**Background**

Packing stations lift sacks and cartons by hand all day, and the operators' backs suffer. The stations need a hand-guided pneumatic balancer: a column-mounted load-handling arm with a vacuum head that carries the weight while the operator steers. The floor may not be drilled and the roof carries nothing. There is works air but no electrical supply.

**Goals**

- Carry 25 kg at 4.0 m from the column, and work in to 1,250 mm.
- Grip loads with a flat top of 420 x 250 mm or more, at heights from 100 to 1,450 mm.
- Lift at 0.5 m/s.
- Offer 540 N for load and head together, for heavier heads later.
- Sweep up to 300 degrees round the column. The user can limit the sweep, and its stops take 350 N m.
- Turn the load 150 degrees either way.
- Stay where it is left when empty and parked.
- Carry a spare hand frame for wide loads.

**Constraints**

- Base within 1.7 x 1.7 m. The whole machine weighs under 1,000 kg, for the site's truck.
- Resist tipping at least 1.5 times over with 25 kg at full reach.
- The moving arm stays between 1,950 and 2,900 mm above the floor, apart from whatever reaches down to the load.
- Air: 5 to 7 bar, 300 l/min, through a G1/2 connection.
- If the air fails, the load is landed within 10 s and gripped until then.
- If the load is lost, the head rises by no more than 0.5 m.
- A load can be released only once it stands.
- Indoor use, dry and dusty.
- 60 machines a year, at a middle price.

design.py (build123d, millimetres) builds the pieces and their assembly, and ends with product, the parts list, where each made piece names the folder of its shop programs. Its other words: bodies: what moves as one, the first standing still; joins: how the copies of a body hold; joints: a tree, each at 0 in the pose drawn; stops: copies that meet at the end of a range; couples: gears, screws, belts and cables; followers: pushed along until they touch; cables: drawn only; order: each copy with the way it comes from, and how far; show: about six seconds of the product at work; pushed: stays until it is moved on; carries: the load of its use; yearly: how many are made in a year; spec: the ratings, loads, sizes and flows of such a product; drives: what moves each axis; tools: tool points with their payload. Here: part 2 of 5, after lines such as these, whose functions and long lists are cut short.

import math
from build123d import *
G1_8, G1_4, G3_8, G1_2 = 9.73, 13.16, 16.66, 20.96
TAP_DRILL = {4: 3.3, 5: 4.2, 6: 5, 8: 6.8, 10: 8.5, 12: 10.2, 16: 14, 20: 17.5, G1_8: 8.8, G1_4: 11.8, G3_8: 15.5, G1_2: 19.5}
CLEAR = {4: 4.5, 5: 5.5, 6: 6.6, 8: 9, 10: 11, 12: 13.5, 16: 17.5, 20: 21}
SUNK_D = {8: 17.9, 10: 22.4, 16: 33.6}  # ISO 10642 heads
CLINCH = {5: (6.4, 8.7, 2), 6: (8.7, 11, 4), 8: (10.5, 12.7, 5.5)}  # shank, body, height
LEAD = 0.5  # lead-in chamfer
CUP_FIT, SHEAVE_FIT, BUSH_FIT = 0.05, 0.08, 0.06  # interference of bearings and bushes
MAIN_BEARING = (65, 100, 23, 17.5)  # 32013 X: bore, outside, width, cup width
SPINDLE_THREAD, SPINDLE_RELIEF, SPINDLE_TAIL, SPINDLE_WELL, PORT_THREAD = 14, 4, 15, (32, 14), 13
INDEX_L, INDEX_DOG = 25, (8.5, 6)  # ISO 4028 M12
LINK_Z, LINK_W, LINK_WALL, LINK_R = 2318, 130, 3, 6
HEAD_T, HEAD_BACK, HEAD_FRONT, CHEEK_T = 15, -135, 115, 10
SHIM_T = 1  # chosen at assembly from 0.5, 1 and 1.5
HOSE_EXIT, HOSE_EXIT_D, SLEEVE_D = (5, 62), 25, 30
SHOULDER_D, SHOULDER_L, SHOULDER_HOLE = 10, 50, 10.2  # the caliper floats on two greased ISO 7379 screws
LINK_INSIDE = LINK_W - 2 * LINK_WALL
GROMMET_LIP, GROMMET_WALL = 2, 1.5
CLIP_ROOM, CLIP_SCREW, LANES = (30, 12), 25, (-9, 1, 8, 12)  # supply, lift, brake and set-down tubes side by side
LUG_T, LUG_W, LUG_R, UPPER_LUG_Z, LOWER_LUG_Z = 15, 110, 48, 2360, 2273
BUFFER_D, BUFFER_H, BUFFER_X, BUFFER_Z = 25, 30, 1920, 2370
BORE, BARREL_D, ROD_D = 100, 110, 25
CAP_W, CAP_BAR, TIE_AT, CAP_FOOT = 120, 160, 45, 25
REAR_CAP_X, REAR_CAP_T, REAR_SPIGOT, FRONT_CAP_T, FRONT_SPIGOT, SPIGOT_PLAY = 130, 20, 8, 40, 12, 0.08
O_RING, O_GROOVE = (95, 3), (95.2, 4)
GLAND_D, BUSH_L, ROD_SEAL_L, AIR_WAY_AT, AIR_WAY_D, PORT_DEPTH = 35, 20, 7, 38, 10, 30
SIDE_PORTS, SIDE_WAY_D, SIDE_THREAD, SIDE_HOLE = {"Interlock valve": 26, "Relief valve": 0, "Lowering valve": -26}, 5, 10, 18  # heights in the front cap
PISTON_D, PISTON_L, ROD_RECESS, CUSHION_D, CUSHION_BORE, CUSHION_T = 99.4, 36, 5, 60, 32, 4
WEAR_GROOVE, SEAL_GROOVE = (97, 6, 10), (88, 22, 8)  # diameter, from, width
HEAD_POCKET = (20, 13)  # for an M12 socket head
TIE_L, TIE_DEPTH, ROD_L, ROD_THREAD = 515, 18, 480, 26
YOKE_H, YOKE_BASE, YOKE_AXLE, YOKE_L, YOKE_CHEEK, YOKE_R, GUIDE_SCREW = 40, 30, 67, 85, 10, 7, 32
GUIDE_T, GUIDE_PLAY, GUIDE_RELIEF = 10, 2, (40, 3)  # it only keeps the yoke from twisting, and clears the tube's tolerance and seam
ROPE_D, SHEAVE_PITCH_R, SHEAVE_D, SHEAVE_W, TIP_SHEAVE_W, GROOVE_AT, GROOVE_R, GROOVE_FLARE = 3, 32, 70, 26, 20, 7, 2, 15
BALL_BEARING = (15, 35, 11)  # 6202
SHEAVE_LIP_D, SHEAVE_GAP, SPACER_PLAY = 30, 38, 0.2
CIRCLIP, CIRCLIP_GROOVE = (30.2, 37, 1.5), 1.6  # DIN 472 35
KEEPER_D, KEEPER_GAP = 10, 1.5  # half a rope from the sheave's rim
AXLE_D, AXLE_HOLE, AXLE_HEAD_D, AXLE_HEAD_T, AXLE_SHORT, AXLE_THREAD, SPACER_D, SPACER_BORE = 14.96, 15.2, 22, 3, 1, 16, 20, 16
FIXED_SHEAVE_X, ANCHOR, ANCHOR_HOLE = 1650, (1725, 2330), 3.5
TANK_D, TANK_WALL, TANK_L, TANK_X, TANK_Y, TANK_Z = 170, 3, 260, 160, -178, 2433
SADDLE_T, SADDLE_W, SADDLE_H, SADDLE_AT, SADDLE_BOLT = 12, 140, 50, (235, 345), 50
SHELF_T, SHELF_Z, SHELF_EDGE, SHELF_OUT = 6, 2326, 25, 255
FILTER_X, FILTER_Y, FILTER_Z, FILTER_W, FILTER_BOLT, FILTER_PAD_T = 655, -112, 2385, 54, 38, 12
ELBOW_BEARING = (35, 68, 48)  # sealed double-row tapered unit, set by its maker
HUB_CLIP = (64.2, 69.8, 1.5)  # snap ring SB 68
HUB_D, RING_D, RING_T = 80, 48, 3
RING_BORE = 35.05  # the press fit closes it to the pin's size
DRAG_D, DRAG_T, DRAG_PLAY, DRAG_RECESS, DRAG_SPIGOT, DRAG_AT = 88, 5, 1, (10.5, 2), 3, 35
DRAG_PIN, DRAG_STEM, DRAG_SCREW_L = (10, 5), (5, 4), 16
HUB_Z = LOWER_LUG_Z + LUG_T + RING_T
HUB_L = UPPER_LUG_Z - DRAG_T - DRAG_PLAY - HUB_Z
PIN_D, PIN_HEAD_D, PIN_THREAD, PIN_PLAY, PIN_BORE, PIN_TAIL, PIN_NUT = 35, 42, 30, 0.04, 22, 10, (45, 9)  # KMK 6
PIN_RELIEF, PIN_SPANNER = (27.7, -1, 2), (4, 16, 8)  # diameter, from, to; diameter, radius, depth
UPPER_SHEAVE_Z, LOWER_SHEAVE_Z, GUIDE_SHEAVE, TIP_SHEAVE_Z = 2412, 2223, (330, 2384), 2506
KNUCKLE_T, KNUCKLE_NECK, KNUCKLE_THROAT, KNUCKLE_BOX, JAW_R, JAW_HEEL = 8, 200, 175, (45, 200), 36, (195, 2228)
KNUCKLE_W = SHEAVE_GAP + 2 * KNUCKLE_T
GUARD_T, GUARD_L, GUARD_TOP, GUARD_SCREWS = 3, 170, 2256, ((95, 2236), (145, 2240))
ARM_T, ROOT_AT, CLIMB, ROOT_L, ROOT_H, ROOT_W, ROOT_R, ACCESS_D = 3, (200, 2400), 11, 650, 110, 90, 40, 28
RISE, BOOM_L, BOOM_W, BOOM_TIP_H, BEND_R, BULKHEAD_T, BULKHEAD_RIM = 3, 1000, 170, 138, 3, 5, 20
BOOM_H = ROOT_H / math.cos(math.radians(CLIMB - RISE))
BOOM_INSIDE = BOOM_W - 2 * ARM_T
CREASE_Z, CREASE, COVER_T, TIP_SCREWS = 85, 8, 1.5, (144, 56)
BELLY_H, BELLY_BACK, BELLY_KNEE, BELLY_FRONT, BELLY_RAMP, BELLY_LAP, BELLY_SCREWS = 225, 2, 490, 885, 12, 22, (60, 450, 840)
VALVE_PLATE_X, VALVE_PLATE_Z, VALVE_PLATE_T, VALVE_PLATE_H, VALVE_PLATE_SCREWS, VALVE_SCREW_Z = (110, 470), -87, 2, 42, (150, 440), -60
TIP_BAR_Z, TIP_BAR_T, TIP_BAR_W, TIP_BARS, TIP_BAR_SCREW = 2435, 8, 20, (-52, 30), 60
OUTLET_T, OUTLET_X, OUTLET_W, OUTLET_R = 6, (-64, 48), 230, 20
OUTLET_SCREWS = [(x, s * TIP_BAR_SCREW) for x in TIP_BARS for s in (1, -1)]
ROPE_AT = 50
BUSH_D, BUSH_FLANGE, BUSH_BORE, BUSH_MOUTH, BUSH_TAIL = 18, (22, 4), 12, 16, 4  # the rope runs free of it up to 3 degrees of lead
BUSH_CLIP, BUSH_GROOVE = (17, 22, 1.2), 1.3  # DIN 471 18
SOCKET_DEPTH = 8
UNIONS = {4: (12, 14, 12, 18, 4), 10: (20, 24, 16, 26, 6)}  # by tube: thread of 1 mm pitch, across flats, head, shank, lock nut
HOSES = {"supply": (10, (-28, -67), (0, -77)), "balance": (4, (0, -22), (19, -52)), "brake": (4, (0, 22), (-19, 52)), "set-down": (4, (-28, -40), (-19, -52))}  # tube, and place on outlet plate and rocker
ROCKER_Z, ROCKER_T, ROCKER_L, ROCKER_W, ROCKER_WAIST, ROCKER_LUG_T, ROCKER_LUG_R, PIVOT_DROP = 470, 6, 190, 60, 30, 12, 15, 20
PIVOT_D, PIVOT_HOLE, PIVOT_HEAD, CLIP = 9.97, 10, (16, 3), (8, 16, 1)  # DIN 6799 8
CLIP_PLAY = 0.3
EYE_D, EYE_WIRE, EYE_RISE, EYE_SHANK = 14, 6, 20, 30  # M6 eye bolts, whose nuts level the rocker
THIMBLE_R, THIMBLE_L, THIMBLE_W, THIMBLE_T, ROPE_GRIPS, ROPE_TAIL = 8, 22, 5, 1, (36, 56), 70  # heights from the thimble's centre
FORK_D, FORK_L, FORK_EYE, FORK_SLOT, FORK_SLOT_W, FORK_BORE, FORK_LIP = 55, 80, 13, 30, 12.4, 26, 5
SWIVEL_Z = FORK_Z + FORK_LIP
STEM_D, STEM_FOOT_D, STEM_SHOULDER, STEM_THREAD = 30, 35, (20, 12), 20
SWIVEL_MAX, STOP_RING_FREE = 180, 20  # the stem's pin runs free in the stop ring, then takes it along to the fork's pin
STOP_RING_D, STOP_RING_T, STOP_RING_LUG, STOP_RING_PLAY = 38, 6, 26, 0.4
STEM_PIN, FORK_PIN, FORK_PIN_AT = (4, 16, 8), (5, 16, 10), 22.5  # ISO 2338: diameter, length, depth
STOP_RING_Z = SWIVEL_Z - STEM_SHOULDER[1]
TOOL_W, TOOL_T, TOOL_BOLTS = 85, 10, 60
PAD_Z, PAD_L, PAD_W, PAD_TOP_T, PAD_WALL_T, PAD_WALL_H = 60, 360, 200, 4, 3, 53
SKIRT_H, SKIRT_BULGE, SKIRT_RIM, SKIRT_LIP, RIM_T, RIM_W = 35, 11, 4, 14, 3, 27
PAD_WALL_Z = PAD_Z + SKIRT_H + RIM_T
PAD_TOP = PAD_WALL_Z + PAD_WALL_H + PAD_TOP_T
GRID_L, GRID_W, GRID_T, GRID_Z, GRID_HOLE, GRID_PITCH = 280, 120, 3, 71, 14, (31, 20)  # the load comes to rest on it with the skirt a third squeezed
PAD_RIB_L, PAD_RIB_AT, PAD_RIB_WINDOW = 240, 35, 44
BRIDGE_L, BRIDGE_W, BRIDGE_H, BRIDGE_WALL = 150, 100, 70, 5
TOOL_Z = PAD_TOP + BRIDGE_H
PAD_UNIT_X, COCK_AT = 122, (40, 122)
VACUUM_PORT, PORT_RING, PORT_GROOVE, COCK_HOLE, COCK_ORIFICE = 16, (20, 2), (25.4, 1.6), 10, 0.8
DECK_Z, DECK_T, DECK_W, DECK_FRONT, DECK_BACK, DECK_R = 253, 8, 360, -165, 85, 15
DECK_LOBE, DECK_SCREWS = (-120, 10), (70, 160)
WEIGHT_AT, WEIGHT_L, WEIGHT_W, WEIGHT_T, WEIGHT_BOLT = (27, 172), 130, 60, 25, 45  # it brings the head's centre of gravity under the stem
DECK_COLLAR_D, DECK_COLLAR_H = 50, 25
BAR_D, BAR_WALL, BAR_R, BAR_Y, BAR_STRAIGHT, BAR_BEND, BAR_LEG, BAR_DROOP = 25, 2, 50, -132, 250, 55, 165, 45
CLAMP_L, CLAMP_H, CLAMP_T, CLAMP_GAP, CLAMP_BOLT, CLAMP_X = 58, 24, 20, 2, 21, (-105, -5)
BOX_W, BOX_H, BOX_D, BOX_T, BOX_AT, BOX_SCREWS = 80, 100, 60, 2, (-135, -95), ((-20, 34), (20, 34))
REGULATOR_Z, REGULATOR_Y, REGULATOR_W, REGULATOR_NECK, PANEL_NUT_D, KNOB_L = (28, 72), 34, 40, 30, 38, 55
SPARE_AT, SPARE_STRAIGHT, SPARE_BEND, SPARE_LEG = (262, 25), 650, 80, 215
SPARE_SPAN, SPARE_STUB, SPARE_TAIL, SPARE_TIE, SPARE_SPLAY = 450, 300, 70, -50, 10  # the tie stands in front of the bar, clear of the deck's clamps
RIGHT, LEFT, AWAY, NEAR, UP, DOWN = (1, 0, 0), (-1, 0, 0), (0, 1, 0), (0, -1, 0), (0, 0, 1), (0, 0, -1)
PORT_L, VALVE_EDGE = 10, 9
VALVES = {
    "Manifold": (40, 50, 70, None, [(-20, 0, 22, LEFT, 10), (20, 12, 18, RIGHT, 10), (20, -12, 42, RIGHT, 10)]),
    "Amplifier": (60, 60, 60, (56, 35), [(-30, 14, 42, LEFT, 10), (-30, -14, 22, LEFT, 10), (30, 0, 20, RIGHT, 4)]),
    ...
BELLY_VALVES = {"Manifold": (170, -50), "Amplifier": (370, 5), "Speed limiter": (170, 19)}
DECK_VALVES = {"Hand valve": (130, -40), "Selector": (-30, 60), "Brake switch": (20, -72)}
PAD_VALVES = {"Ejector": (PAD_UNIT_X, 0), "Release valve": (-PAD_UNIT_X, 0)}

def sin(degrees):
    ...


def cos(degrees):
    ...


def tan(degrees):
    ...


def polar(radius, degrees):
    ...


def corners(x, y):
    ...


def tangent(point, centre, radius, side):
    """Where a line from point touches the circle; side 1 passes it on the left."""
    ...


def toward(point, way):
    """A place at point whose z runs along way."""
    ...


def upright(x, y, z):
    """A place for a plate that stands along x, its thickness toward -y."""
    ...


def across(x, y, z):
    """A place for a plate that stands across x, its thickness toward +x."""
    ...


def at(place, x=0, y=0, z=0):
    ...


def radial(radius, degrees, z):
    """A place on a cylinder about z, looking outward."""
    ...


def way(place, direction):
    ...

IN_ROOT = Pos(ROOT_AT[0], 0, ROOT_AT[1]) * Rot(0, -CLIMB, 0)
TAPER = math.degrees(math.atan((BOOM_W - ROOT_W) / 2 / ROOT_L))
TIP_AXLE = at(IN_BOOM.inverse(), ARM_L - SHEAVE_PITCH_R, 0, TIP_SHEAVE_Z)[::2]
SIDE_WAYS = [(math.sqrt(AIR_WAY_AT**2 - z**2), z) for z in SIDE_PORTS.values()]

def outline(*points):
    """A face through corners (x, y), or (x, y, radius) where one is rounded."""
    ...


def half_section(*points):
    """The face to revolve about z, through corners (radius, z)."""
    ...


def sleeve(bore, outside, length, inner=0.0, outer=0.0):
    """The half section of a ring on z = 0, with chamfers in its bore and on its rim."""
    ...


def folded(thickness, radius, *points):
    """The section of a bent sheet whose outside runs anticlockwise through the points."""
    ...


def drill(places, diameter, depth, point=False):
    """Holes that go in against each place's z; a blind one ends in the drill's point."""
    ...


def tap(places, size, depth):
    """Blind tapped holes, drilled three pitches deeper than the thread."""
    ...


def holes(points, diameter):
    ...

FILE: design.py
def make_front_cap():
    """z = 0 is the shoulder that the barrel bears on."""
    spigot, gland, way_through = (BORE - SPIGOT_PLAY) / 2, GLAND_D / 2, ROD_D / 2 + 0.5
    groove, half = -FRONT_SPIGOT / 2, O_GROOVE[1] / 2
    floor = FRONT_CAP_T - BUSH_L - ROD_SEAL_L - 1
    port = toward((0, CAP_W / 2, FRONT_CAP_T / 2), AWAY)
    with BuildPart() as cap:
        revolve(half_section(
            (way_through, -FRONT_SPIGOT), (spigot - 1, -FRONT_SPIGOT), (spigot, 1 - FRONT_SPIGOT), (spigot, groove - half), (O_GROOVE[0] / 2, groove - half), (O_GROOVE[0] / 2, groove + half), (spigot, groove + half),
            (spigot, 0), (CAP_BAR / 2, 0), (CAP_BAR / 2, FRONT_CAP_T), (gland + 1, FRONT_CAP_T), (gland, FRONT_CAP_T - 1), (gland, floor), (way_through, floor)))
        Box(CAP_W, CAP_W, 2 * FRONT_CAP_T, mode=Mode.INTERSECT)
        tap([toward((x, y, 0), DOWN) for x, y in corners(TIE_AT, TIE_AT)], 8, TIE_DEPTH + 3)
        tap([toward((s * CAP_FOOT, -CAP_W / 2, FRONT_CAP_T / 2), NEAR) for s in (1, -1)], 8, 16)
        drill([port], G3_8, PORT_THREAD)  # ISO 228 G3/8
        drill([port], TAP_DRILL[G3_8], PORT_DEPTH, point=True)
        drill([toward((0, AIR_WAY_AT, -FRONT_SPIGOT), DOWN)], AIR_WAY_D, FRONT_SPIGOT + FRONT_CAP_T / 2)
        for x, y in SIDE_WAYS:
            side = toward((CAP_W / 2, y, FRONT_CAP_T / 2), RIGHT)
            drill([side], G1_8, SIDE_THREAD)  # ISO 228 G1/8
            drill([side], TAP_DRILL[G1_8], CAP_W / 2 - x + SIDE_WAY_D, point=True)
            drill([toward((x, y, -FRONT_SPIGOT), DOWN)], SIDE_WAY_D, FRONT_SPIGOT + FRONT_CAP_T / 2)
    return cap.part


def make_piston():
    r, pocket, recess = PISTON_D / 2, HEAD_POCKET[0] / 2, ROD_D / 2 + 0.02
    grooves = [p for d, z, w in (WEAR_GROOVE, SEAL_GROOVE) for p in ((r, z), (d / 2, z), (d / 2, z + w), (r, z + w))]
    with BuildPart() as piston:
        revolve(half_section(
            (pocket, 0), (r - 1, 0), (r, 1), *grooves, (r, PISTON_L - 1), (r - 1, PISTON_L), (recess + LEAD, PISTON_L), (recess, PISTON_L - LEAD), (recess, PISTON_L - ROD_RECESS),
            (CLEAR[12] / 2, PISTON_L - ROD_RECESS), (CLEAR[12] / 2, HEAD_POCKET[1]), (pocket, HEAD_POCKET[1])))
    return piston.part


def make_cushion():
    with BuildPart() as cushion:
        revolve(sleeve(CUSHION_BORE, CUSHION_D, CUSHION_T))
    return cushion.part


def make_piston_rod():
    with BuildPart() as rod:
        revolve(sleeve(0, ROD_D, ROD_L, outer=1))
        tap([Pos(0, 0, ROD_L), toward((0, 0, 0), DOWN)], 12, ROD_THREAD)
    return rod.part


def make_yoke():
    half = SHEAVE_GAP + YOKE_CHEEK
    with BuildPart() as yoke:
        extrude(outline(
            (0, -half, 3), (YOKE_L, -half, 3), (YOKE_L, -SHEAVE_GAP), (YOKE_BASE, -SHEAVE_GAP, YOKE_R), (YOKE_BASE, SHEAVE_GAP, YOKE_R), (YOKE_L, SHEAVE_GAP), (YOKE_L, half, 3), (0, half, 3)), YOKE_H / 2, both=True)
        drill([toward((YOKE_AXLE, half, 0), AWAY)], AXLE_HOLE, 2 * half)
        drill([toward((YOKE_BASE, 0, 0), RIGHT)], CLEAR[12], YOKE_BASE)
        drill([toward((YOKE_BASE, 0, 0), RIGHT)], *HEAD_POCKET)
        tap([toward((0, s * GUIDE_SCREW, 0), LEFT) for s in (1, -1)], 6, 16)
    return yoke.part


def make_yoke_guide():
    width = LINK_INSIDE - 2 * GUIDE_PLAY
    with BuildPart() as guide:
        with BuildSketch():
            with Locations((0, (LINK_INSIDE - CAP_W) / 2)):
                RectangleRounded(width, width, 15)
                with PolarLocations(width / 2, 4):
                    Rectangle(2 * GUIDE_RELIEF[1], GUIDE_RELIEF[0], mode=Mode.SUBTRACT)
            Circle(ROD_D / 2 + 0.15, mode=Mode.SUBTRACT)
            holes([(s * GUIDE_SCREW, 0) for s in (1, -1)], CLEAR[6])
        extrude(amount=GUIDE_T)
    return guide.part


# Sheaves and axles, for two galvanised 7 x 19 ropes that break at 5.3 kN each


def rope_groove(z):
    centre = SHEAVE_PITCH_R - ROPE_D / 2 + GROOVE_R
    apex, rim = centre - GROOVE_R / sin(GROOVE_FLARE), SHEAVE_D / 2 + 1
    flare = (rim - apex) * tan(GROOVE_FLARE)
    return half_section((apex, z, GROOVE_R), (rim, z - flare), (rim, z + flare))


def make_sheave(width=SHEAVE_W, grooves=(GROOVE_AT, -GROOVE_AT)):
    """z = 0 is the middle of its bearing."""
    seat, lip, r, half, floor = (BALL_BEARING[1] - SHEAVE_FIT) / 2, SHEAVE_LIP_D / 2, SHEAVE_D / 2, width / 2, -BALL_BEARING[2] / 2
    with BuildPart() as sheave:
        revolve(half_section((lip, -half), (r, -half), (r, half), (seat + LEAD, half), (seat, half - LEAD), (seat, floor), (lip, floor)))
        revolve(Pos(0, 0, -floor) * sleeve(SHEAVE_LIP_D, CIRCLIP[1], CIRCLIP_GROOVE), mode=Mode.SUBTRACT)
        for z in grooves:
            revolve(rope_groove(z), mode=Mode.SUBTRACT)
    return sheave.part


def make_tip_sheave():
    return make_sheave(TIP_SHEAVE_W, (0,))


def make_axle(span):
    """z = 0 is the face under its head; a washer and an M8 screw keep the far end."""
    r, head, end = AXLE_D / 2, AXLE_HEAD_D / 2, AXLE_SHORT - span
    with BuildPart() as axle:
        revolve(half_section((0, end), (r - 1, end), (r, end + 1), (r, 0), (head, 0), (head, AXLE_HEAD_T - LEAD), (head - LEAD, AXLE_HEAD_T), (0, AXLE_HEAD_T)))
        tap([toward((0, 0, end), DOWN)], 8, AXLE_THREAD)
    return axle.part


def make_elbow_axle():
    return make_axle(KNUCKLE_W)


def make_yoke_axle():
    return make_axle(2 * (SHEAVE_GAP + YOKE_CHEEK))


def make_link_axle():
    return make_axle(LINK_W)


def make_tip_axle():
    return make_axle(BOOM_W)


def make_anchor_pin():
    with BuildPart() as pin:
        add(make_axle(LINK_W))
        drill([toward((AXLE_D / 2, 0, s * GROOVE_AT + SHEAVE_GAP / 2 - LINK_W / 2), RIGHT) for s in (1, -1)], ANCHOR_HOLE, AXLE_D)
    return pin.part


def make_link_keeper(span=LINK_INSIDE):
    """A bar behind a sheave, which keeps slack ropes in their grooves."""
    with BuildPart() as keeper:
        Cylinder(KEEPER_D / 2, span)
    return keeper.part


def make_tip_keeper():
    return make_link_keeper(BOOM_INSIDE)


SPACERS = {"Spacer": (SHEAVE_GAP - BALL_BEARING[2]) / 2 - SPACER_PLAY, "Link spacer": (LINK_INSIDE - SHEAVE_GAP) / 2,
           "Tip spacer": (BOOM_INSIDE - BALL_BEARING[2]) / 2 - ROPE_AT - SPACER_PLAY, "Middle spacer": 2 * ROPE_AT - BALL_BEARING[2]}


def make_spacer(kind="Spacer"):
    with BuildPart() as spacer:
        revolve(sleeve(SPACER_BORE, SPACER_D, SPACERS[kind]))
    return spacer.part


def make_link_spacer():
    return make_spacer("Link spacer")


def make_tip_spacer():
    return make_spacer("Tip spacer")


def make_middle_spacer():
    return make_spacer("Middle spacer")


# Brackets for the air receiver and the service unit


def make_tank_shelf():
    back, front = SADDLE_AT[0] - SHELF_EDGE, SADDLE_AT[1] + SHELF_EDGE
    with BuildPart() as shelf:
        with BuildSketch():
            add(outline((back, -LINK_W / 2), (back, -SHELF_OUT, 15), (front, -SHELF_OUT, 15), (front, -LINK_W / 2)))
            holes([(x, TANK_Y + s * SADDLE_BOLT) for x in SADDLE_AT for s in (1, -1)], CLEAR[6])
        extrude(amount=SHELF_T)
    return shelf.part


def make_filter_pad():
    with BuildPart() as pad:
        with BuildSketch():
            RectangleRounded(2 * FILTER_BOLT + 30, 36, 5)
            holes([(s * FILTER_BOLT, 0) for s in (1, -1)], 6)
        extrude(amount=FILTER_PAD_T)
    return pad.part


# Elbow and outer arm


def make_elbow_hub():
    with BuildPart() as hub:
        revolve(sleeve(ELBOW_BEARING[1] - CUP_FIT, HUB_D, HUB_L, LEAD, LEAD))  # R7 seat
        revolve(Pos(0, 0, ELBOW_BEARING[2]) * sleeve(*HUB_CLIP[:2], CIRCLIP_GROOVE), mode=Mode.SUBTRACT)
    return hub.part


def make_elbow_pin():
    """z = 0 is the underside of the lower lug. It has a plain seat in each lug, and its nut clamps the bearing's inner rings."""
    r, head, tail, bore = (PIN_D - PIN_PLAY) / 2, (PIN_HEAD_D - PIN_PLAY) / 2, PIN_THREAD / 2, PIN_BORE / 2
    neck, start, end = PIN_RELIEF[0] / 2, *PIN_RELIEF[1:]
    shoulder, top = HUB_Z + ELBOW_BEARING[2] - LOWER_LUG_Z, UPPER_LUG_Z + LUG_T - LOWER_LUG_Z
    with BuildPart() as pin:
        revolve(half_section(
            (bore + 1, -PIN_TAIL), (tail - 1, -PIN_TAIL), (tail, 1 - PIN_TAIL), (tail, start), (neck, start), (neck, end), (r - LEAD, end), (r, end + LEAD), (r, shoulder),
            (head - LEAD, shoulder), (head, shoulder + LEAD), (head, top), (bore + 1, top), (bore, top - 1), (bore, 1 - PIN_TAIL)))
        drill([Pos(0, s * PIN_SPANNER[1], top) for s in (1, -1)], PIN_SPANNER[0], PIN_SPANNER[2], point=True)
    return pin.part


def make_elbow_ring():
    """A collared bush in the lower lug, on which the bearing stands."""
    bore, r, rim, top = RING_BORE / 2, (PIN_HEAD_D + BUSH_FIT) / 2, RING_D / 2, LUG_T + RING_T
    with BuildPart() as ring:
        revolve(half_section((bore, 0), (r - LEAD, 0), (r, LEAD), (r, LUG_T), (rim, LUG_T), (rim, top), (bore + LEAD, top), (bore, top - LEAD)))
    return ring.part


def make_friction_washer():
    """z = 0 is the face that rubs on the hub. Two sprung pins press it, and keep it from turning."""
    bore, spigot, r = PIN_HEAD_D / 2 + 1, ELBOW_BEARING[1] / 2 - 0.25, DRAG_D / 2
    with BuildPart() as washer:
        revolve(half_section((bore, -DRAG_SPIGOT), (spigot - LEAD, -DRAG_SPIGOT), (spigot, LEAD - DRAG_SPIGOT), (spigot, 0), (r, 0), (r, DRAG_T), (bore, DRAG_T)))
        drill([Pos(0, s * DRAG_AT, DRAG_T) for s in (1, -1)], *DRAG_RECESS)
    return washer.part


def make_drag_pin():
    """Its stem guides the disc springs."""
    r, high, stem, top = DRAG_PIN[0] / 2, DRAG_PIN[1], DRAG_STEM[0] / 2, DRAG_PIN[1] + DRAG_STEM[1]
    with BuildPart() as pin:
        revolve(half_section((0, 0), (r, 0), (r, high), (stem, high), (stem, top - LEAD), (stem - LEAD, top), (0, top)))
    return pin.part


def root_point(x, z):
    """A point of the climbing box, as radius and height."""
    return at(IN_ROOT, x, 0, z)[::2]


def make_knuckle_cheek():
    """x runs from the elbow's axis; y = 0 is the underside of the hub."""
    sheave, start, slot = (SHEAVE_PITCH_R, LOWER_SHEAVE_Z), math.sqrt((HUB_D / 2) ** 2 - (SHEAVE_GAP / 2) ** 2), LOWER_SHEAVE_Z + JAW_R
    back, front = KNUCKLE_BOX
    with BuildPart() as cheek:
        with BuildSketch():
            with Locations((0, -HUB_Z)):
                add(outline(
                    (start, HUB_Z + 1), (KNUCKLE_THROAT, HUB_Z + 1, 8), (KNUCKLE_THROAT, slot, 8), (SHEAVE_PITCH_R, slot), sheave, tangent(JAW_HEEL, sheave, JAW_R, 1), (*JAW_HEEL, 60),
                    root_point((back + front) / 2 - 30, -ROOT_H), root_point(front, -ROOT_H), root_point(front, -ARM_T), root_point(back, -ARM_T), (KNUCKLE_NECK, HUB_Z + HUB_L - 1, 30), (start, HUB_Z + HUB_L - 1)))
                with Locations(sheave):
                    Circle(JAW_R)
                holes([sheave, GUIDE_SHEAVE], AXLE_HOLE)
                holes(GUARD_SCREWS, 5)
        extrude(amount=KNUCKLE_T)
    return cheek.part


def guard_outline(radius):
    sheave = (SHEAVE_PITCH_R, LOWER_SHEAVE_Z)
    x, z = tangent(JAW_HEEL, sheave, JAW_R, 1)
    out = [(v - c) * (radius / JAW_R - 1) for v, c in zip((x, z), sheave)]
    end = z + (JAW_HEEL[1] - z) * (GUARD_L - x) / (JAW_HEEL[0] - x)
    with BuildSketch(Plane.XZ) as guard:
        with Locations((0, -LOWER_SHEAVE_Z)):
            add(outline((sheave[0] - radius, GUARD_TOP), (sheave[0] - radius, sheave[1]), (x + out[0], z + out[1]), (GUARD_L, end + out[1]), (GUARD_L, GUARD_TOP)))
            with Locations(sheave):
                Circle(radius)
        split(bisect_by=Plane.XZ.offset(LOWER_SHEAVE_Z - GUARD_TOP), keep=Keep.TOP)
    return guard.sketch


def make_sheave_guard():
    """It keeps the ropes on the lower sheave; z = 0 is that sheave's axle."""
    half = KNUCKLE_W / 2 + GUARD_T
    with BuildPart() as guard:
        extrude(guard_outline(JAW_R + 1 + GUARD_T), half, both=True)
        extrude(guard_outline(JAW_R + 1), KNUCKLE_W / 2, both=True, mode=Mode.SUBTRACT)
        drill([toward((x, half, z - LOWER_SHEAVE_Z), AWAY) for x, z in GUARD_SCREWS], CLEAR[5], 2 * half)
        with BuildSketch(Plane.XZ):
            with Locations((SHEAVE_PITCH_R, JAW_R)):
                SlotCenterToCenter(2 * JAW_R, ACCESS_D, rotation=90)
        extrude(amount=half, both=True, mode=Mode.SUBTRACT)
    return guard.part


def make_left_arm_half():
    """A channel whose flanges widen toward the boom; z = 0 is its top."""
    side, bend, length = Pos(0, ROOT_W / 2) * Rot(0, 0, TAPER), ARM_T + BEND_R + 2, ROOT_L + ROOT_R
    tongue, top, heel, bottom = (ROOT_L - z * tan(CLIMB - RISE) for z in (ARM_T, bend, ROOT_H - bend, ROOT_H))
    axle, back = at(IN_ROOT.inverse(), GUIDE_SHEAVE[0], 0, GUIDE_SHEAVE[1])[::2], KNUCKLE_BOX[0]
    with BuildPart() as half:
        extrude(side * across(0, 0, 0) * folded(ARM_T, BEND_R, (-BOOM_W, -ROOT_H), (0, -ROOT_H), (0, 0), (-BOOM_W, 0)), length, dir=way(side, RIGHT))
        with BuildSketch(Plane(side * upright(0, 0, 0))):
            add(outline((back, 1), (back, -bend), (0, -bend, ROOT_R), (0, bend - ROOT_H, ROOT_R), (back, bend - ROOT_H), (back, -ROOT_H - 1), (length, -ROOT_H - 1), (length, 1)))
            holes([axle], ACCESS_D)
        extrude(amount=BOOM_W, both=True, mode=Mode.INTERSECT)
        extrude(Plane.XZ * outline((0, 1), (0, -ROOT_H - 1), (bottom, -ROOT_H - 1), (bottom, bend - ROOT_H), (heel, bend - ROOT_H), (top, -bend), (top, 1)), BOOM_W, dir=AWAY, mode=Mode.INTERSECT)
        extrude(outline((top, 0), (tongue, 0), (tongue, BOOM_W / 2 - 2 * bend), (top, BOOM_W / 2 - bend - ARM_T)), ARM_T, dir=DOWN)
        with BuildSketch(Plane.XY.offset(-ROOT_H)):
            Rectangle(KNUCKLE_BOX[1], KNUCKLE_W, align=(Align.MIN, Align.CENTER))
        extrude(amount=ARM_T, mode=Mode.SUBTRACT)
    return half.part


def make_right_arm_half():
    with BuildPart() as half:
        mirror(make_left_arm_half(), about=Plane.XZ)
    return half.part


def make_bulkhead():
    with BuildPart() as bulkhead:
        with BuildSketch():
            Rectangle(BOOM_W, BOOM_H, align=(Align.CENTER, Align.MAX))
            with Locations((0, -BOOM_H / 2)):
                RectangleRounded(BOOM_W - 2 * BULKHEAD_RIM, BOOM_H - BULKHEAD_RIM, 10, mode=Mode.SUBTRACT)
        extrude(amount=BULKHEAD_T)
    return bulkhead.part


def boom_edge(x):
    """The z of the boom's lower edge."""
    return -BOOM_H - (BOOM_TIP_H - BOOM_H) * x / BOOM_L


def belly_screws():
    return [(x, boom_edge(x) + BELLY_LAP / 2) for x in BELLY_SCREWS]


def make_boom():
    half, chin = BOOM_W / 2, BOOM_L - (BOOM_TIP_H - CREASE_Z) * tan(CREASE)
    with BuildPart() as boom:
        extrude(Plane.YZ * folded(ARM_T, BEND_R, (half, -BOOM_TIP_H), (half, 0), (-half, 0), (-half, -BOOM_TIP_H)), BOOM_L, dir=RIGHT)
        with BuildSketch(Plane.XZ):
            add(outline((0, 1), (0, -BOOM_H), (chin, boom_edge(chin)), (BOOM_L, -CREASE_Z), (BOOM_L, 1)))
            holes([TIP_AXLE], AXLE_HOLE)
            holes(belly_screws(), CLEAR[5])
            holes([(x, VALVE_SCREW_Z) for x in VALVE_PLATE_SCREWS], CLEAR[6])
        extrude(amount=BOOM_W, both=True, mode=Mode.INTERSECT)
    return boom.part


def tip_screws():
    return [(y, z - (CREASE_Z + ARM_T) / 2) for y, z in corners(TIP_SCREWS[0] / 2, TIP_SCREWS[1] / 2)]


def make_tip_frame():
    half = BOOM_INSIDE / 2
    with BuildPart() as frame:
        with BuildSketch():
            add(outline((-half, -CREASE_Z), (half, -CREASE_Z), (half, -ARM_T, BEND_R + 1), (-half, -ARM_T, BEND_R + 1)))
            with Locations((0, -(CREASE_Z + ARM_T) / 2)):
                RectangleRounded(BOOM_INSIDE - 2 * BULKHEAD_RIM, CREASE_Z - ARM_T - BULKHEAD_RIM, 10, mode=Mode.SUBTRACT)
            holes(tip_screws(), 5)
        extrude(amount=BULKHEAD_T)
    return frame.part


def make_tip_cover():
    """x = 0 is the end of the boom."""
    knee = -CREASE_Z - COVER_T
    with BuildPart() as cover:
        extrude(Plane.XZ * folded(COVER_T, COVER_T, (COVER_T - (BOOM_TIP_H + knee) * tan(CREASE), -BOOM_TIP_H), (COVER_T, knee), (COVER_T, 0)), BOOM_W / 2, both=True)
        drill([toward((COVER_T, y, z), RIGHT) for y, z in tip_screws()], CLEAR[5], COVER_T)
    return cover.part


def make_belly():
    """z = 0 is its underside."""
    half, relief = BOOM_INSIDE / 2, 4 * COVER_T
    lip = [(x, BELLY_H + boom_edge(x) + BELLY_LAP) for x in (BELLY_BACK, BELLY_FRONT)]
    ramp = (BELLY_FRONT - BELLY_KNEE) * tan(BELLY_RAMP)
    with BuildPart() as belly:
        extrude(Plane.YZ * folded(COVER_T, COVER_T, (-half, BELLY_H), (-half, 0), (half, 0), (half, BELLY_H)), BELLY_FRONT, dir=RIGHT)
        with BuildSketch(Plane.XZ):
            add(outline(lip[0], (BELLY_BACK, relief), (BELLY_BACK + relief, relief), (BELLY_BACK + relief, -1), (BELLY_KNEE - relief, -1), (BELLY_KNEE - relief, relief), (BELLY_KNEE + relief / tan(BELLY_RAMP), relief), (BELLY_FRONT, ramp), lip[1]))
            holes([(x, BELLY_H + z) for x, z in belly_screws()], CLINCH[5][0])
        extrude(amount=BOOM_W, both=True, mode=Mode.INTERSECT)
        extrude(Plane.XZ * folded(COVER_T, COVER_T, (BELLY_BACK, BELLY_H - BOOM_H), (BELLY_BACK, 0), (BELLY_KNEE, 0), (BELLY_FRONT, ramp)), half - 2 * COVER_T, both=True)
    return belly.part


def valve_screws(name):
    return [(s * (VALVES[name][0] / 2 - VALVE_EDGE), 0) for s in (1, -1)]


def valve_holes(layout):
    return [(x + dx, y + dy) for name, (x, y) in layout.items() for dx, dy in valve_screws(name)]


def make_valve_plate():
    """z = 0 is its underside."""
    half = BOOM_INSIDE / 2
    with BuildPart() as plate:
        section = folded(VALVE_PLATE_T, VALVE_PLATE_T, (-half, VALVE_PLATE_H), (-half, 0), (half, 0), (half, VALVE_PLATE_H))
        extrude(Plane.YZ.offset(VALVE_PLATE_X[0]) * section, VALVE_PLATE_X[1] - VALVE_PLATE_X[0], dir=RIGHT)
        drill([toward((x, half, VALVE_SCREW_Z - VALVE_PLATE_Z), AWAY) for x in VALVE_PLATE_SCREWS], CLINCH[6][0], BOOM_INSIDE)
        drill([Pos(x, y, VALVE_PLATE_T) for x, y in valve_holes(BELLY_VALVES)], CLEAR[5], VALVE_PLATE_T)
    return plate.part


def make_tip_bar():
    with BuildPart() as bar:
        with BuildSketch():
            Rectangle(TIP_BAR_W, BOOM_INSIDE)
            holes([(0, s * TIP_BAR_SCREW) for s in (1, -1)], 6)
        extrude(amount=TIP_BAR_T)
    return bar.part


def make_outlet_plate():
    with BuildPart() as plate:
        with BuildSketch():
            with Locations((sum(OUTLET_X) / 2, 0)):
                RectangleRounded(OUTLET_X[1] - OUTLET_X[0], OUTLET_W, OUTLET_R)
            holes(OUTLET_SCREWS, CLEAR[6])
            holes([(0, s * ROPE_AT) for s in (1, -1)], BUSH_D)
            for tube, place, _ in HOSES.values():
                holes([place], UNIONS[tube][0] + 0.5)
        extrude(amount=OUTLET_T)
    return plate.part


def make_rope_bush():
    r, throat, mouth, (rim, high), top = (BUSH_D + BUSH_FIT) / 2, BUSH_BORE / 2, BUSH_MOUTH / 2, BUSH_FLANGE, OUTLET_T + BUSH_TAIL
    with BuildPart() as bush:
        revolve(half_section((mouth, -high), (rim / 2, -high), (rim / 2, 0), (r, 0), (r, top - 1), (r - LEAD, top), (throat, top), (throat, OUTLET_T), (throat + LEAD, 0)))
        revolve(Pos(0, 0, OUTLET_T + CLIP_PLAY) * sleeve(BUSH_CLIP[0], rim, BUSH_GROOVE), mode=Mode.SUBTRACT)
    return bush.part


# Rocker and tool swivel


def make_rocker():
    half, end = ROCKER_W / 2, ROCKER_L / 2
    with BuildPart() as rocker:
        with BuildSketch():
            Rectangle(ROCKER_WAIST, 2 * ROPE_AT)
            with Locations(*[(0, s * (end - (end - ROPE_AT + half) / 2)) for s in (1, -1)]):
                SlotOverall(end - ROPE_AT + half, ROCKER_W, rotation=90)
            holes([(0, s * ROPE_AT) for s in (1, -1)], CLEAR[6])
            for tube, _, place in HOSES.values():
                holes([place], UNIONS[tube][0] + 0.5)
        extrude(amount=ROCKER_T)
    return rocker.part


def make_rocker_lug():
    with BuildPart() as lug:
        with BuildSketch():
            Rectangle(2 * ROCKER_LUG_R, PIVOT_DROP, align=(Align.CENTER, Align.MIN))
            Circle(ROCKER_LUG_R)
            Circle(PIVOT_HOLE / 2, mode=Mode.SUBTRACT)
        extrude(amount=ROCKER_LUG_T)
    return lug.part


def make_rocker_pin():
    r, (head, high), groove = PIVOT_D / 2, PIVOT_HEAD, -FORK_D - CLIP_PLAY
    end = groove - CLIP[2] - 3
    with BuildPart() as pin:
        revolve(half_section((0, end), (r - LEAD, end), (r, end + LEAD), (r, groove - 1.05 * CLIP[2]), (CLIP[0] / 2, groove - 1.05 * CLIP[2]), (CLIP[0] / 2, groove), (r, groove), (r, 0), (head / 2, 0), (head / 2, high), (0, high)))
    return pin.part


def make_swivel_fork():
    """A socket reaches the stem's nut through its bore."""
    r, seat, bore, depth = FORK_D / 2, BALL_BEARING[1] / 2, FORK_BORE / 2, FORK_LIP + 2 * BALL_BEARING[2]
    with BuildPart() as fork:
        revolve(half_section((seat + LEAD, 0), (r, 0), (r, FORK_L - 1), (r - 1, FORK_L), (bore, FORK_L), (bore, depth), (seat, depth), (seat, LEAD)))
        revolve(Pos(0, 0, FORK_LIP - CIRCLIP_GROOVE) * sleeve(FORK_BORE, CIRCLIP[1], CIRCLIP_GROOVE), mode=Mode.SUBTRACT)
        with Locations((0, 0, FORK_L)):
            Box(FORK_SLOT_W, FORK_D, 2 * FORK_SLOT, mode=Mode.SUBTRACT)
        drill([toward((r, 0, FORK_L - FORK_EYE), RIGHT)], PIVOT_HOLE, FORK_D)
        drill([toward((FORK_PIN_AT, 0, 0), DOWN)], FORK_PIN[0], FORK_PIN[2] + 1, point=True)
    return fork.part


def make_stop_ring():
    """Its gap lies along +x, and its lug opposite."""
    r, lug, reach = STOP_RING_D / 2, 180 - (SWIVEL_MAX - STOP_RING_FREE), 2 * STOP_RING_LUG
    with BuildPart() as ring:
        with BuildSketch():
            Circle(STOP_RING_LUG)
            apex = -FORK_PIN[0] / 2 / sin(lug)
            add(outline((apex, 0), (apex - reach, reach * tan(lug)), (apex - reach, -reach * tan(lug))), mode=Mode.INTERSECT)
            Circle(r)
            Circle((STEM_SHOULDER[0] + STOP_RING_PLAY) / 2, mode=Mode.SUBTRACT)
            apex = -STEM_PIN[0] / 2 / sin(STOP_RING_FREE)
            add(outline((apex, 0), (apex + reach, reach * tan(STOP_RING_FREE)), (apex + reach, -reach * tan(STOP_RING_FREE))), mode=Mode.SUBTRACT)
        extrude(amount=STOP_RING_T)
    return ring.part


def make_stem():
    foot, r, neck, journal = STEM_FOOT_D / 2, STEM_D / 2, STEM_SHOULDER[0] / 2, BALL_BEARING[0] / 2
    deck, ledge, seat = (z - TOOL_Z - TOOL_T for z in (DECK_Z, STOP_RING_Z, SWIVEL_Z))
    nut = seat + 2 * BALL_BEARING[2] - LEAD
    top = nut + STEM_THREAD - 1
    with BuildPart() as stem:
        revolve(half_section(
            (0, 0), (foot, 0), (foot, deck), (r, deck), (r, ledge - 1), (r - 1, ledge), (neck, ledge), (neck, seat), (journal, seat),
            (journal, nut - LEAD), (journal - LEAD, nut), (4.7, nut), (4.7, nut + 3), (6, nut + 3), (6, top - 1.2), (4.8, top), (0, top)))
        drill([radial(neck, 0, ledge + STOP_RING_T / 2)], STEM_PIN[0], STEM_PIN[2] + 1, point=True)
    return stem.part


def make_tool_flange():
    with BuildPart() as flange:
        with BuildSketch():
            RectangleRounded(TOOL_W, TOOL_W, 10)
            holes(corners(TOOL_BOLTS / 2, TOOL_BOLTS / 2), CLEAR[8])
        extrude(amount=TOOL_T)
    return flange.part


# Suction head


def make_pad_bridge():
    with BuildPart() as bridge:
        with BuildSketch():
            RectangleRounded(BRIDGE_W, BRIDGE_H, BRIDGE_WALL + 1)
            RectangleRounded(BRIDGE_W - 2 * BRIDGE_WALL, BRIDGE_H - 2 * BRIDGE_WALL, 1, mode=Mode.SUBTRACT)
        extrude(amount=BRIDGE_L / 2, both=True)
        drill([toward((x, BRIDGE_H / 2, z), AWAY) for x, z in corners(TOOL_BOLTS / 2, TOOL_BOLTS / 2)], CLINCH[8][0], BRIDGE_WALL)
    return bridge.part


def make_pad_top():
    with BuildPart() as top:
        with BuildSketch():
            SlotOverall(PAD_L, PAD_W)
            holes(PAD_VALVES.values(), VACUUM_PORT)
            holes(valve_holes(PAD_VALVES), CLEAR[5])
        extrude(amount=PAD_TOP_T)
    return top.part


def make_pad_wall():
    with BuildPart() as wall:
        with BuildSketch():
            SlotOverall(PAD_L, PAD_W)
            SlotOverall(PAD_L - 2 * PAD_WALL_T, PAD_W - 2 * PAD_WALL_T, mode=Mode.SUBTRACT)
        extrude(amount=PAD_WALL_H)
        drill([toward((COCK_AT[0], -PAD_W / 2, COCK_AT[1] - PAD_WALL_Z), NEAR)], COCK_HOLE, PAD_WALL_T)
    return wall.part


def make_pad_rim():
    with BuildPart() as rim:
        with BuildSketch():
            SlotOverall(PAD_L + 2 * SKIRT_BULGE, PAD_W + 2 * SKIRT_BULGE)
            SlotOverall(PAD_L + 2 * (SKIRT_BULGE - RIM_W), PAD_W + 2 * (SKIRT_BULGE - RIM_W), mode=Mode.SUBTRACT)
        extrude(amount=RIM_T)
    return rim.part


def make_pad_rib():
    height = PAD_TOP - PAD_TOP_T - GRID_Z - GRID_T
    with BuildPart() as rib:
        with BuildSketch():
            Rectangle(PAD_RIB_L, height, align=(Align.CENTER, Align.MIN))
            with Locations((0, height / 2)), GridLocations(PAD_RIB_L / 4, 0, 4, 1):
                Circle(PAD_RIB_WINDOW / 2, mode=Mode.SUBTRACT)
        extrude(amount=GRID_T)
    return rib.part


def make_pad_grid():
    with BuildPart() as grid:
        with BuildSketch():
            SlotOverall(GRID_L, GRID_W)
            with GridLocations(*GRID_PITCH, 7, 3):
                Circle(GRID_HOLE / 2, mode=Mode.SUBTRACT)
        extrude(amount=GRID_T)
    return grid.part


def make_skirt():
    r, half, widest = PAD_W / 2, (PAD_L - PAD_W) / 2, SKIRT_H - SKIRT_RIM
    outside = r + SKIRT_BULGE
    inside = outside - RIM_W
    section = outline(
        (outside - 1, SKIRT_H), (outside, widest), (outside - 3, widest / 2, 30), (r + 2, 0, 3), (r + 2 - SKIRT_LIP, 0, 3), (inside, widest), (inside + 1, SKIRT_H))
    with BuildPart() as skirt:
        for turn in (0, 180):
            place = Rot(0, 0, turn) * across(half, 0, 0)
            extrude(place * section, 2 * half, dir=way(place, DOWN))
            revolve(place * section, Axis(place.position, DOWN), 180)
    return skirt.part


# Handlebar and controls


def make_deck():
    half, ledge = DECK_W / 2, BOX_AT[1] - 5
    left, right, tail = WEIGHT_AT[0] - WEIGHT_L / 2, WEIGHT_AT[0] + WEIGHT_L / 2, WEIGHT_AT[1] + WEIGHT_W / 2
    with BuildPart() as deck:
        with BuildSketch():
            add(outline(*[(x, y, DECK_R) for x, y in (
                (-half, ledge), (DECK_LOBE[0], ledge), (DECK_LOBE[0], DECK_FRONT), (DECK_LOBE[1], DECK_FRONT), (half / 3, -DECK_BACK), (half, -DECK_BACK),
                (half, 0), (right, DECK_BACK), (right, tail), (left, tail), (left, DECK_BACK), (-half, -DECK_R))]))
            Circle(STEM_D / 2 + 0.25, mode=Mode.SUBTRACT)
            holes([(x, BAR_Y + s * CLAMP_BOLT) for x in CLAMP_X for s in (1, -1)], CLEAR[6])
            holes([(BOX_AT[0] + x, BOX_AT[1] + y) for x, y in BOX_SCREWS], CLEAR[5])
            holes(valve_holes(DECK_VALVES), CLEAR[5])
            holes([(WEIGHT_AT[0] + s * WEIGHT_BOLT, WEIGHT_AT[1]) for s in (1, -1)], CLEAR[6])
        extrude(amount=DECK_T)
    return deck.part


def make_counterweight():
    with BuildPart() as weight:
        with BuildSketch():
            RectangleRounded(WEIGHT_L, WEIGHT_W, DECK_R)
        extrude(amount=WEIGHT_T)
        tap([Pos(s * WEIGHT_BOLT, 0, WEIGHT_T) for s in (1, -1)], 6, 15)
    return weight.part


def make_deck_collar():
    with BuildPart() as collar:
        revolve(sleeve(STEM_D + 0.1, DECK_COLLAR_D, DECK_COLLAR_H, LEAD, LEAD))
        drill([toward((*polar(DECK_COLLAR_D / 2, a), DECK_COLLAR_H - 10), (*polar(1, a), 0)) for a in DECK_SCREWS], 8, DECK_COLLAR_D / 2 - 5)
    return collar.part


def bar_ends(straight, bend, leg):
    """The two ends of a bent bar, z pointing outward."""
    x, y = straight / 2 + BAR_R * sin(bend) + leg * cos(bend), -BAR_R * (1 - cos(bend)) - leg * sin(bend)
    return [toward((s * x, y, 0), (s * cos(bend), -sin(bend), 0)) for s in (-1, 1)]

def make_bar(straight, bend, leg):
    left, right = bar_ends(straight, bend, leg)
    corner = straight / 2 + BAR_R * tan(bend / 2)
    with BuildPart() as bar:
        with BuildLine() as path:
            FilletPolyline(left.position, (-corner, 0), (corner, 0), right.position, radius=BAR_R)
        with BuildSketch(Plane(left)):
            Circle(BAR_D / 2)
            Circle(BAR_D / 2 - BAR_WALL, mode=Mode.SUBTRACT)
        sweep(path=path.wire())
    return bar.part


def make_handlebar():
    return make_bar(BAR_STRAIGHT, BAR_BEND, BAR_LEG)


def make_bar_clamp(hole=CLEAR[6]):
    """The upper half; y = 0 is the middle of the bar."""
    with BuildPart() as clamp:
        with BuildSketch():
            with Locations((0, CLAMP_GAP / 2)):
                Rectangle(CLAMP_L, CLAMP_H, align=(Align.CENTER, Align.MIN))
            Circle(BAR_D / 2, mode=Mode.SUBTRACT)
        extrude(amount=CLAMP_T / 2, both=True)
        drill([toward((s * CLAMP_BOLT, CLAMP_GAP / 2 + CLAMP_H, 0), AWAY) for s in (1, -1)], hole, CLAMP_H)
    return clamp.part


def make_bar_saddle():
    return make_bar_clamp(6)


def make_control_box():
    """A tray that opens to the back and the right; y = 0 is its front."""
    half, relief = BOX_W / 2, 3 * BOX_T
    with BuildPart() as box:
        extrude(Pos(0, 0, relief) * folded(BOX_T, BOX_T, (-half, BOX_D), (-half, 0), (half - 2 * BOX_T, 0)), BOX_H - 2 * relief, dir=UP)
        extrude(Plane.YZ * folded(BOX_T, BOX_T, (BOX_D, BOX_H), (0, BOX_H), (0, 0), (BOX_D, 0)), half - 2 * BOX_T, both=True)
        drill([toward((-half, REGULATOR_Y, z), LEFT) for z in REGULATOR_Z], REGULATOR_NECK + 0.5, BOX_T)
        drill([Pos(x, y, BOX_T) for x, y in BOX_SCREWS], CLINCH[5][0], BOX_T)
    return box.part


def make_spare_bar():
    return make_bar(SPARE_STRAIGHT, SPARE_BEND, SPARE_LEG)


def make_spare_stub():
    with BuildPart() as stub:
        revolve(sleeve(BAR_D - 2 * BAR_WALL, BAR_D, SPARE_STUB))
    return stub.part


def copes():
    return [toward((0, 0, s * SPARE_SPAN / 2), (0, cos(SPARE_SPLAY), s * sin(SPARE_SPLAY))) * Pos(0, 0, BAR_D) for s in (1, -1)]


def make_spare_tie():
    """Both ends are coped to the stubs."""
    with BuildPart() as tie:
        revolve(Pos(0, 0, BAR_D / 4 - SPARE_SPAN / 2) * sleeve(BAR_D - 2 * BAR_WALL, BAR_D, SPARE_SPAN - BAR_D / 2))
        drill(copes(), BAR_D, 2 * BAR_D)
    return tie.part


# Bought parts, to their catalogue sizes

KEY = {4: 3, 5: 4, 6: 5, 8: 6, 10: 8, 12: 10, 16: 10, 20: 10}
CAP_HEAD = {5: 8.5, 6: 10, 8: 13, 12: 18}
BUTTON_HEAD = {4: (7.6, 2.2), 5: (9.5, 2.75), 6: (10.5, 3.3), 8: (14, 4.4)}
HEXAGON = {6: (10, 4, 5.2), 8: (13, 5.3, 6.8), 10: (16, 6.4, 8.4), 12: (18, 7.5, 10.8), 20: (30, 12.5, 18)}  # across flats, head, nut


def hexagon(flats, z=0):
    with BuildSketch(Plane.XY.offset(z)) as sketch:
        RegularPolygon(flats / 2, 6, major_radius=False)
    return sketch.sketch


def shank(d, length):
    return [(0, -length), (d / 2 - 0.6, -length), (d / 2, 0.6 - length)]


def make_cap_screw(d, length):
    with BuildPart() as screw:
        revolve(half_section(*shank(d, length), (d / 2, 0), (CAP_HEAD[d] / 2, 0), (CAP_HEAD[d] / 2, 0.9 * d), (CAP_HEAD[d] / 2 - 0.1 * d, d), (0, d)))
        extrude(hexagon(KEY[d], d), -0.55 * d, mode=Mode.SUBTRACT)
    return screw.part


def make_button_screw(d, length):
    head, high = BUTTON_HEAD[d]
    with BuildPart() as screw:
        revolve(half_section(*shank(d, length), (d / 2, 0), (head / 2, 0), (head / 2, 0.15 * high), (0.42 * head, 0.55 * high), (0.24 * head, high), (0, high)))
        extrude(hexagon(0.6 * d, high), -0.6 * high, mode=Mode.SUBTRACT)
    return screw.part


def make_sunk_screw(d, length):
    with BuildPart() as screw:
        revolve(half_section(*shank(d, length), (d / 2, (d - SUNK_D[d]) / 2), (SUNK_D[d] / 2, 0), (0, 0)))
        extrude(hexagon(0.6 * d), -0.4 * d, mode=Mode.SUBTRACT)
    return screw.part


def make_set_screw(d, length):
    with BuildPart() as screw:
        revolve(half_section(*shank(d, length), (d / 2, 0), (0, 0)))
        extrude(hexagon(d / 2), -0.39 * length, mode=Mode.SUBTRACT)
    return screw.part


def make_index_screw():
    """z = 0 is the shoulder behind its dog."""
    dog, top = INDEX_DOG[0] / 2, INDEX_L - INDEX_DOG[1]
    with BuildPart() as screw:
        revolve(half_section(*shank(*INDEX_DOG), (dog, 0), (5.4, 0), (6, 0.6), (6, top), (0, top)))
        extrude(hexagon(6, top), -8, mode=Mode.SUBTRACT)
    return screw.part


def make_dowel(d, length):
    with BuildPart() as dowel:
        revolve(sleeve(0, d, length, outer=d / 10))
    return dowel.part


def make_eye_bolt():
    """z = 0 is the middle of the eye, which lies across x."""
    neck = (EYE_D + EYE_WIRE) / 2
    with BuildPart() as bolt:
        Torus(neck, EYE_WIRE / 2, rotation=(0, 90, 0))
        revolve(half_section(*shank(6, neck + EYE_WIRE / 2 + EYE_SHANK), (3, -neck - EYE_WIRE / 2), (2, -neck), (0, -neck)))
    return bolt.part


def make_thimble():
    """z = 0 is the centre of its bend."""
    with BuildPart() as thimble:
        with BuildSketch(Plane.XZ):
            for r, mode in ((THIMBLE_R, Mode.ADD), (THIMBLE_R - THIMBLE_T, Mode.SUBTRACT)):
                tip = (0, THIMBLE_L * r / THIMBLE_R)
                add(outline(tip, tangent(tip, (0, 0), r, 1), tangent(tip, (0, 0), r, -1)), mode=mode)
                Circle(r, mode=mode)
        extrude(amount=THIMBLE_W / 2, both=True)
    return thimble.part


def make_rope_grip():
    """The rope runs along z, and its tail on the side of the U-bolt, -x."""
    with BuildPart() as grip:
        with BuildSketch(Plane.XY.offset(-5)):
            with Locations((3, 0)):
                RectangleRounded(7, 20, 2)
        extrude(amount=10)
        with BuildSketch(Plane.XY.offset(-2)):
            SlotOverall(18, 13)
        extrude(amount=4)
        for y in (5, -5):
            extrude(Plane.YZ * Pos(y, 0) * hexagon(7, 6.5), 3.2)
        with BuildSketch():
            with Locations((-ROPE_D / 2, 0)):
                SlotOverall(2 * ROPE_D, ROPE_D)
        extrude(amount=5, both=True, mode=Mode.SUBTRACT)
    return grip.part


def make_bolt(d, length):
    with BuildPart() as bolt:
        revolve(half_section(*shank(d, length), (d / 2, 0), (0, 0)))
        extrude(hexagon(HEXAGON[d][0]), HEXAGON[d][1])
    return bolt.part


def make_nut(d, locking=False):
    flats, _, high = HEXAGON[d]
    with BuildPart() as nut:
        extrude(hexagon(flats), high)
        if locking:
            revolve(half_section((0, high), (0.47 * flats, high), (0.4 * flats, high + 0.3 * d), (0, high + 0.3 * d)))
        Hole(d / 2)
    return nut.part


def make_flat_nut(d, flats, high):
    """Weld nuts and thin lock nuts."""
    with BuildPart() as nut:
        extrude(hexagon(flats), high)
        Hole(d / 2)
    return nut.part


def make_shoulder_screw():
    """z = 0 is the shoulder that seats."""
    r, top = SHOULDER_D / 2, SHOULDER_L + 7
    with BuildPart() as screw:
        revolve(half_section(*shank(8, 13), (4, 0), (r, 0), (r, SHOULDER_L), (8, SHOULDER_L), (8, top), (0, top)))
        extrude(hexagon(5, top), -4, mode=Mode.SUBTRACT)
    return screw.part


def make_ring(bore, outside, length):
    """Washers, plain bushes, seals and ferrules."""
    with BuildPart() as ring:
        revolve(sleeve(bore, outside, length))
    return ring.part


def make_stud(d, length):
    with BuildPart() as stud:
        revolve(half_section(*shank(d, length), (d / 2, 0), (0, 0)))
    return stud.part


def make_clinch_nut(d):
    neck, body, high = CLINCH[d]
    with BuildPart() as nut:
        revolve(half_section((d / 2, -0.9), (neck / 2, -0.9), (neck / 2, 0), (body / 2, 0), (body / 2, high), (d / 2, high)))
    return nut.part


def make_e_clip():
    with BuildPart() as clip:
        with BuildSketch():
            Circle(CLIP[1] / 2)
            Circle(CLIP[0] / 2, mode=Mode.SUBTRACT)
            Rectangle(CLIP[1], 0.85 * CLIP[0], align=(Align.MIN, Align.CENTER), mode=Mode.SUBTRACT)
        extrude(amount=CLIP[2])
    return clip.part


def make_circlip(sizes=CIRCLIP):
    with BuildPart() as clip:
        revolve(sleeve(*sizes), revolution_arc=330)
    return clip.part


def make_o_ring(bore, cord):
    with BuildPart() as ring:
        Torus((bore + cord) / 2, cord / 2)
    return ring.part


def make_ball_ring(outer):
    bore, outside, width = BALL_BEARING
    return make_ring(21.5, outside, width) if outer else make_ring(bore, 21.4, width)


def make_taper_ring(cup):
    """z = 0 is the back of the cone; its rollers are drawn with it."""
    bore, outside, width, cup_width = MAIN_BEARING
    small = (bore + outside) / 4
    large = small + width * tan(12)
    with BuildPart() as ring:
        if cup:
            revolve(half_section((small + 0.05 + cup_width * tan(12), width - cup_width), (outside / 2, width - cup_width), (outside / 2, width), (small + 0.05, width)))
        else:
            revolve(half_section((bore / 2, 0), (small - 2, 0), (small - 2, 1), (large - tan(12), 1), (small, width), (bore / 2, width)))
    return ring.part


def make_hub_ring(outer):
    bore, outside, width = ELBOW_BEARING
    return make_ring(54.1, outside, width) if outer else make_ring(bore, 54, width)


def make_lock_nut(d, outside, high):
    with BuildPart() as nut:
        revolve(sleeve(d, outside, high, outer=high / 5))
        with PolarLocations(outside / 2, 4):
            Box(high / 2, high / 2, 2 * high, mode=Mode.SUBTRACT)
    return nut.part


def make_buffer():
    with BuildPart() as buffer:
        revolve(half_section(*shank(6, 10), (3, 0), (BUFFER_D / 2, 0), (BUFFER_D / 2, BUFFER_H), (0, BUFFER_H)))
    return buffer.part


def make_grommet():
    """It lines a hole in a 3 mm wall that lies on z = 0."""
    r, top = HOSE_EXIT_D / 2, LINK_WALL + GROMMET_WALL
    bore, lip = r - GROMMET_WALL, r + GROMMET_LIP
    with BuildPart() as grommet:
        revolve(half_section((bore, -GROMMET_WALL), (lip, -GROMMET_WALL), (lip, 0), (r, 0), (r, LINK_WALL), (lip, LINK_WALL), (lip, top), (bore, top)))
    return grommet.part


def make_hose_sleeve():
    """z = 0 is the face under its flange."""
    r, bore, length = SLEEVE_D / 2 + 0.2, 9, 2 * CHEEK_T + SHIM_T - GROMMET_WALL
    with BuildPart() as hose_sleeve:
        revolve(half_section((bore, -length), (r, -length), (r, 0), (r + 3, 0), (r + 3, 2), (bore + 2, 2), (bore, 0)))
    return hose_sleeve.part


def make_tube_clip():
    half, high = CLIP_ROOM[0] / 2, CLIP_ROOM[1]
    with BuildPart() as clip:
        extrude(Plane.YZ * outline(
            (-half, 0), (-half, high, 3), (half, high, 3), (half, 0), (CLIP_SCREW + 7, 0), (CLIP_SCREW + 7, 3), (half + 3, 3), (half + 3, high + 3, 6), (-half - 3, high + 3, 6), (-half - 3, 0)), 7, both=True)
        drill([Pos(0, CLIP_SCREW, 3)], CLEAR[5], 3)
    return clip.part


def make_plug(hole, length):
    """z = 0 is the face under its head."""
    r, head = hole / 2 + 0.1, hole / 2 + 2
    with BuildPart() as plug:
        revolve(half_section((0, 2), (head, 2, 1), (head, 0), (r, 0), (r, -length), (0, -length)))
    return plug.part


def push_in(place, tube, length=PORT_L):
    """A push-in port that stands on the place."""
    with Locations(place):
        Cylinder(tube / 2 + 3, length, align=(Align.CENTER, Align.CENTER, Align.MIN))
    drill([place * Pos(0, 0, length)], tube, SOCKET_DEPTH)


def make_fitting(thread, screwed, flats, high, ports=(), bore=0, nut=6):
    """A screw-in air fitting or valve: z = 0 is its seat; ports are (height, way, tube)."""
    with BuildPart() as fitting:
        revolve(half_section(*shank(thread, screwed), (thread / 2, 0), (0, 0)))
        extrude(hexagon(flats), nut)
        Cylinder(flats / 2 - 1, high, align=(Align.CENTER, Align.CENTER, Align.MIN))
        for z, direction, tube in ports:
            push_in(toward((0, 0, z), direction), tube, PORT_L + (flats / 2 if direction != UP else 0))
        if bore:
            drill([toward((0, 0, -screwed), DOWN)], bore, screwed + high - 2)
    return fitting.part
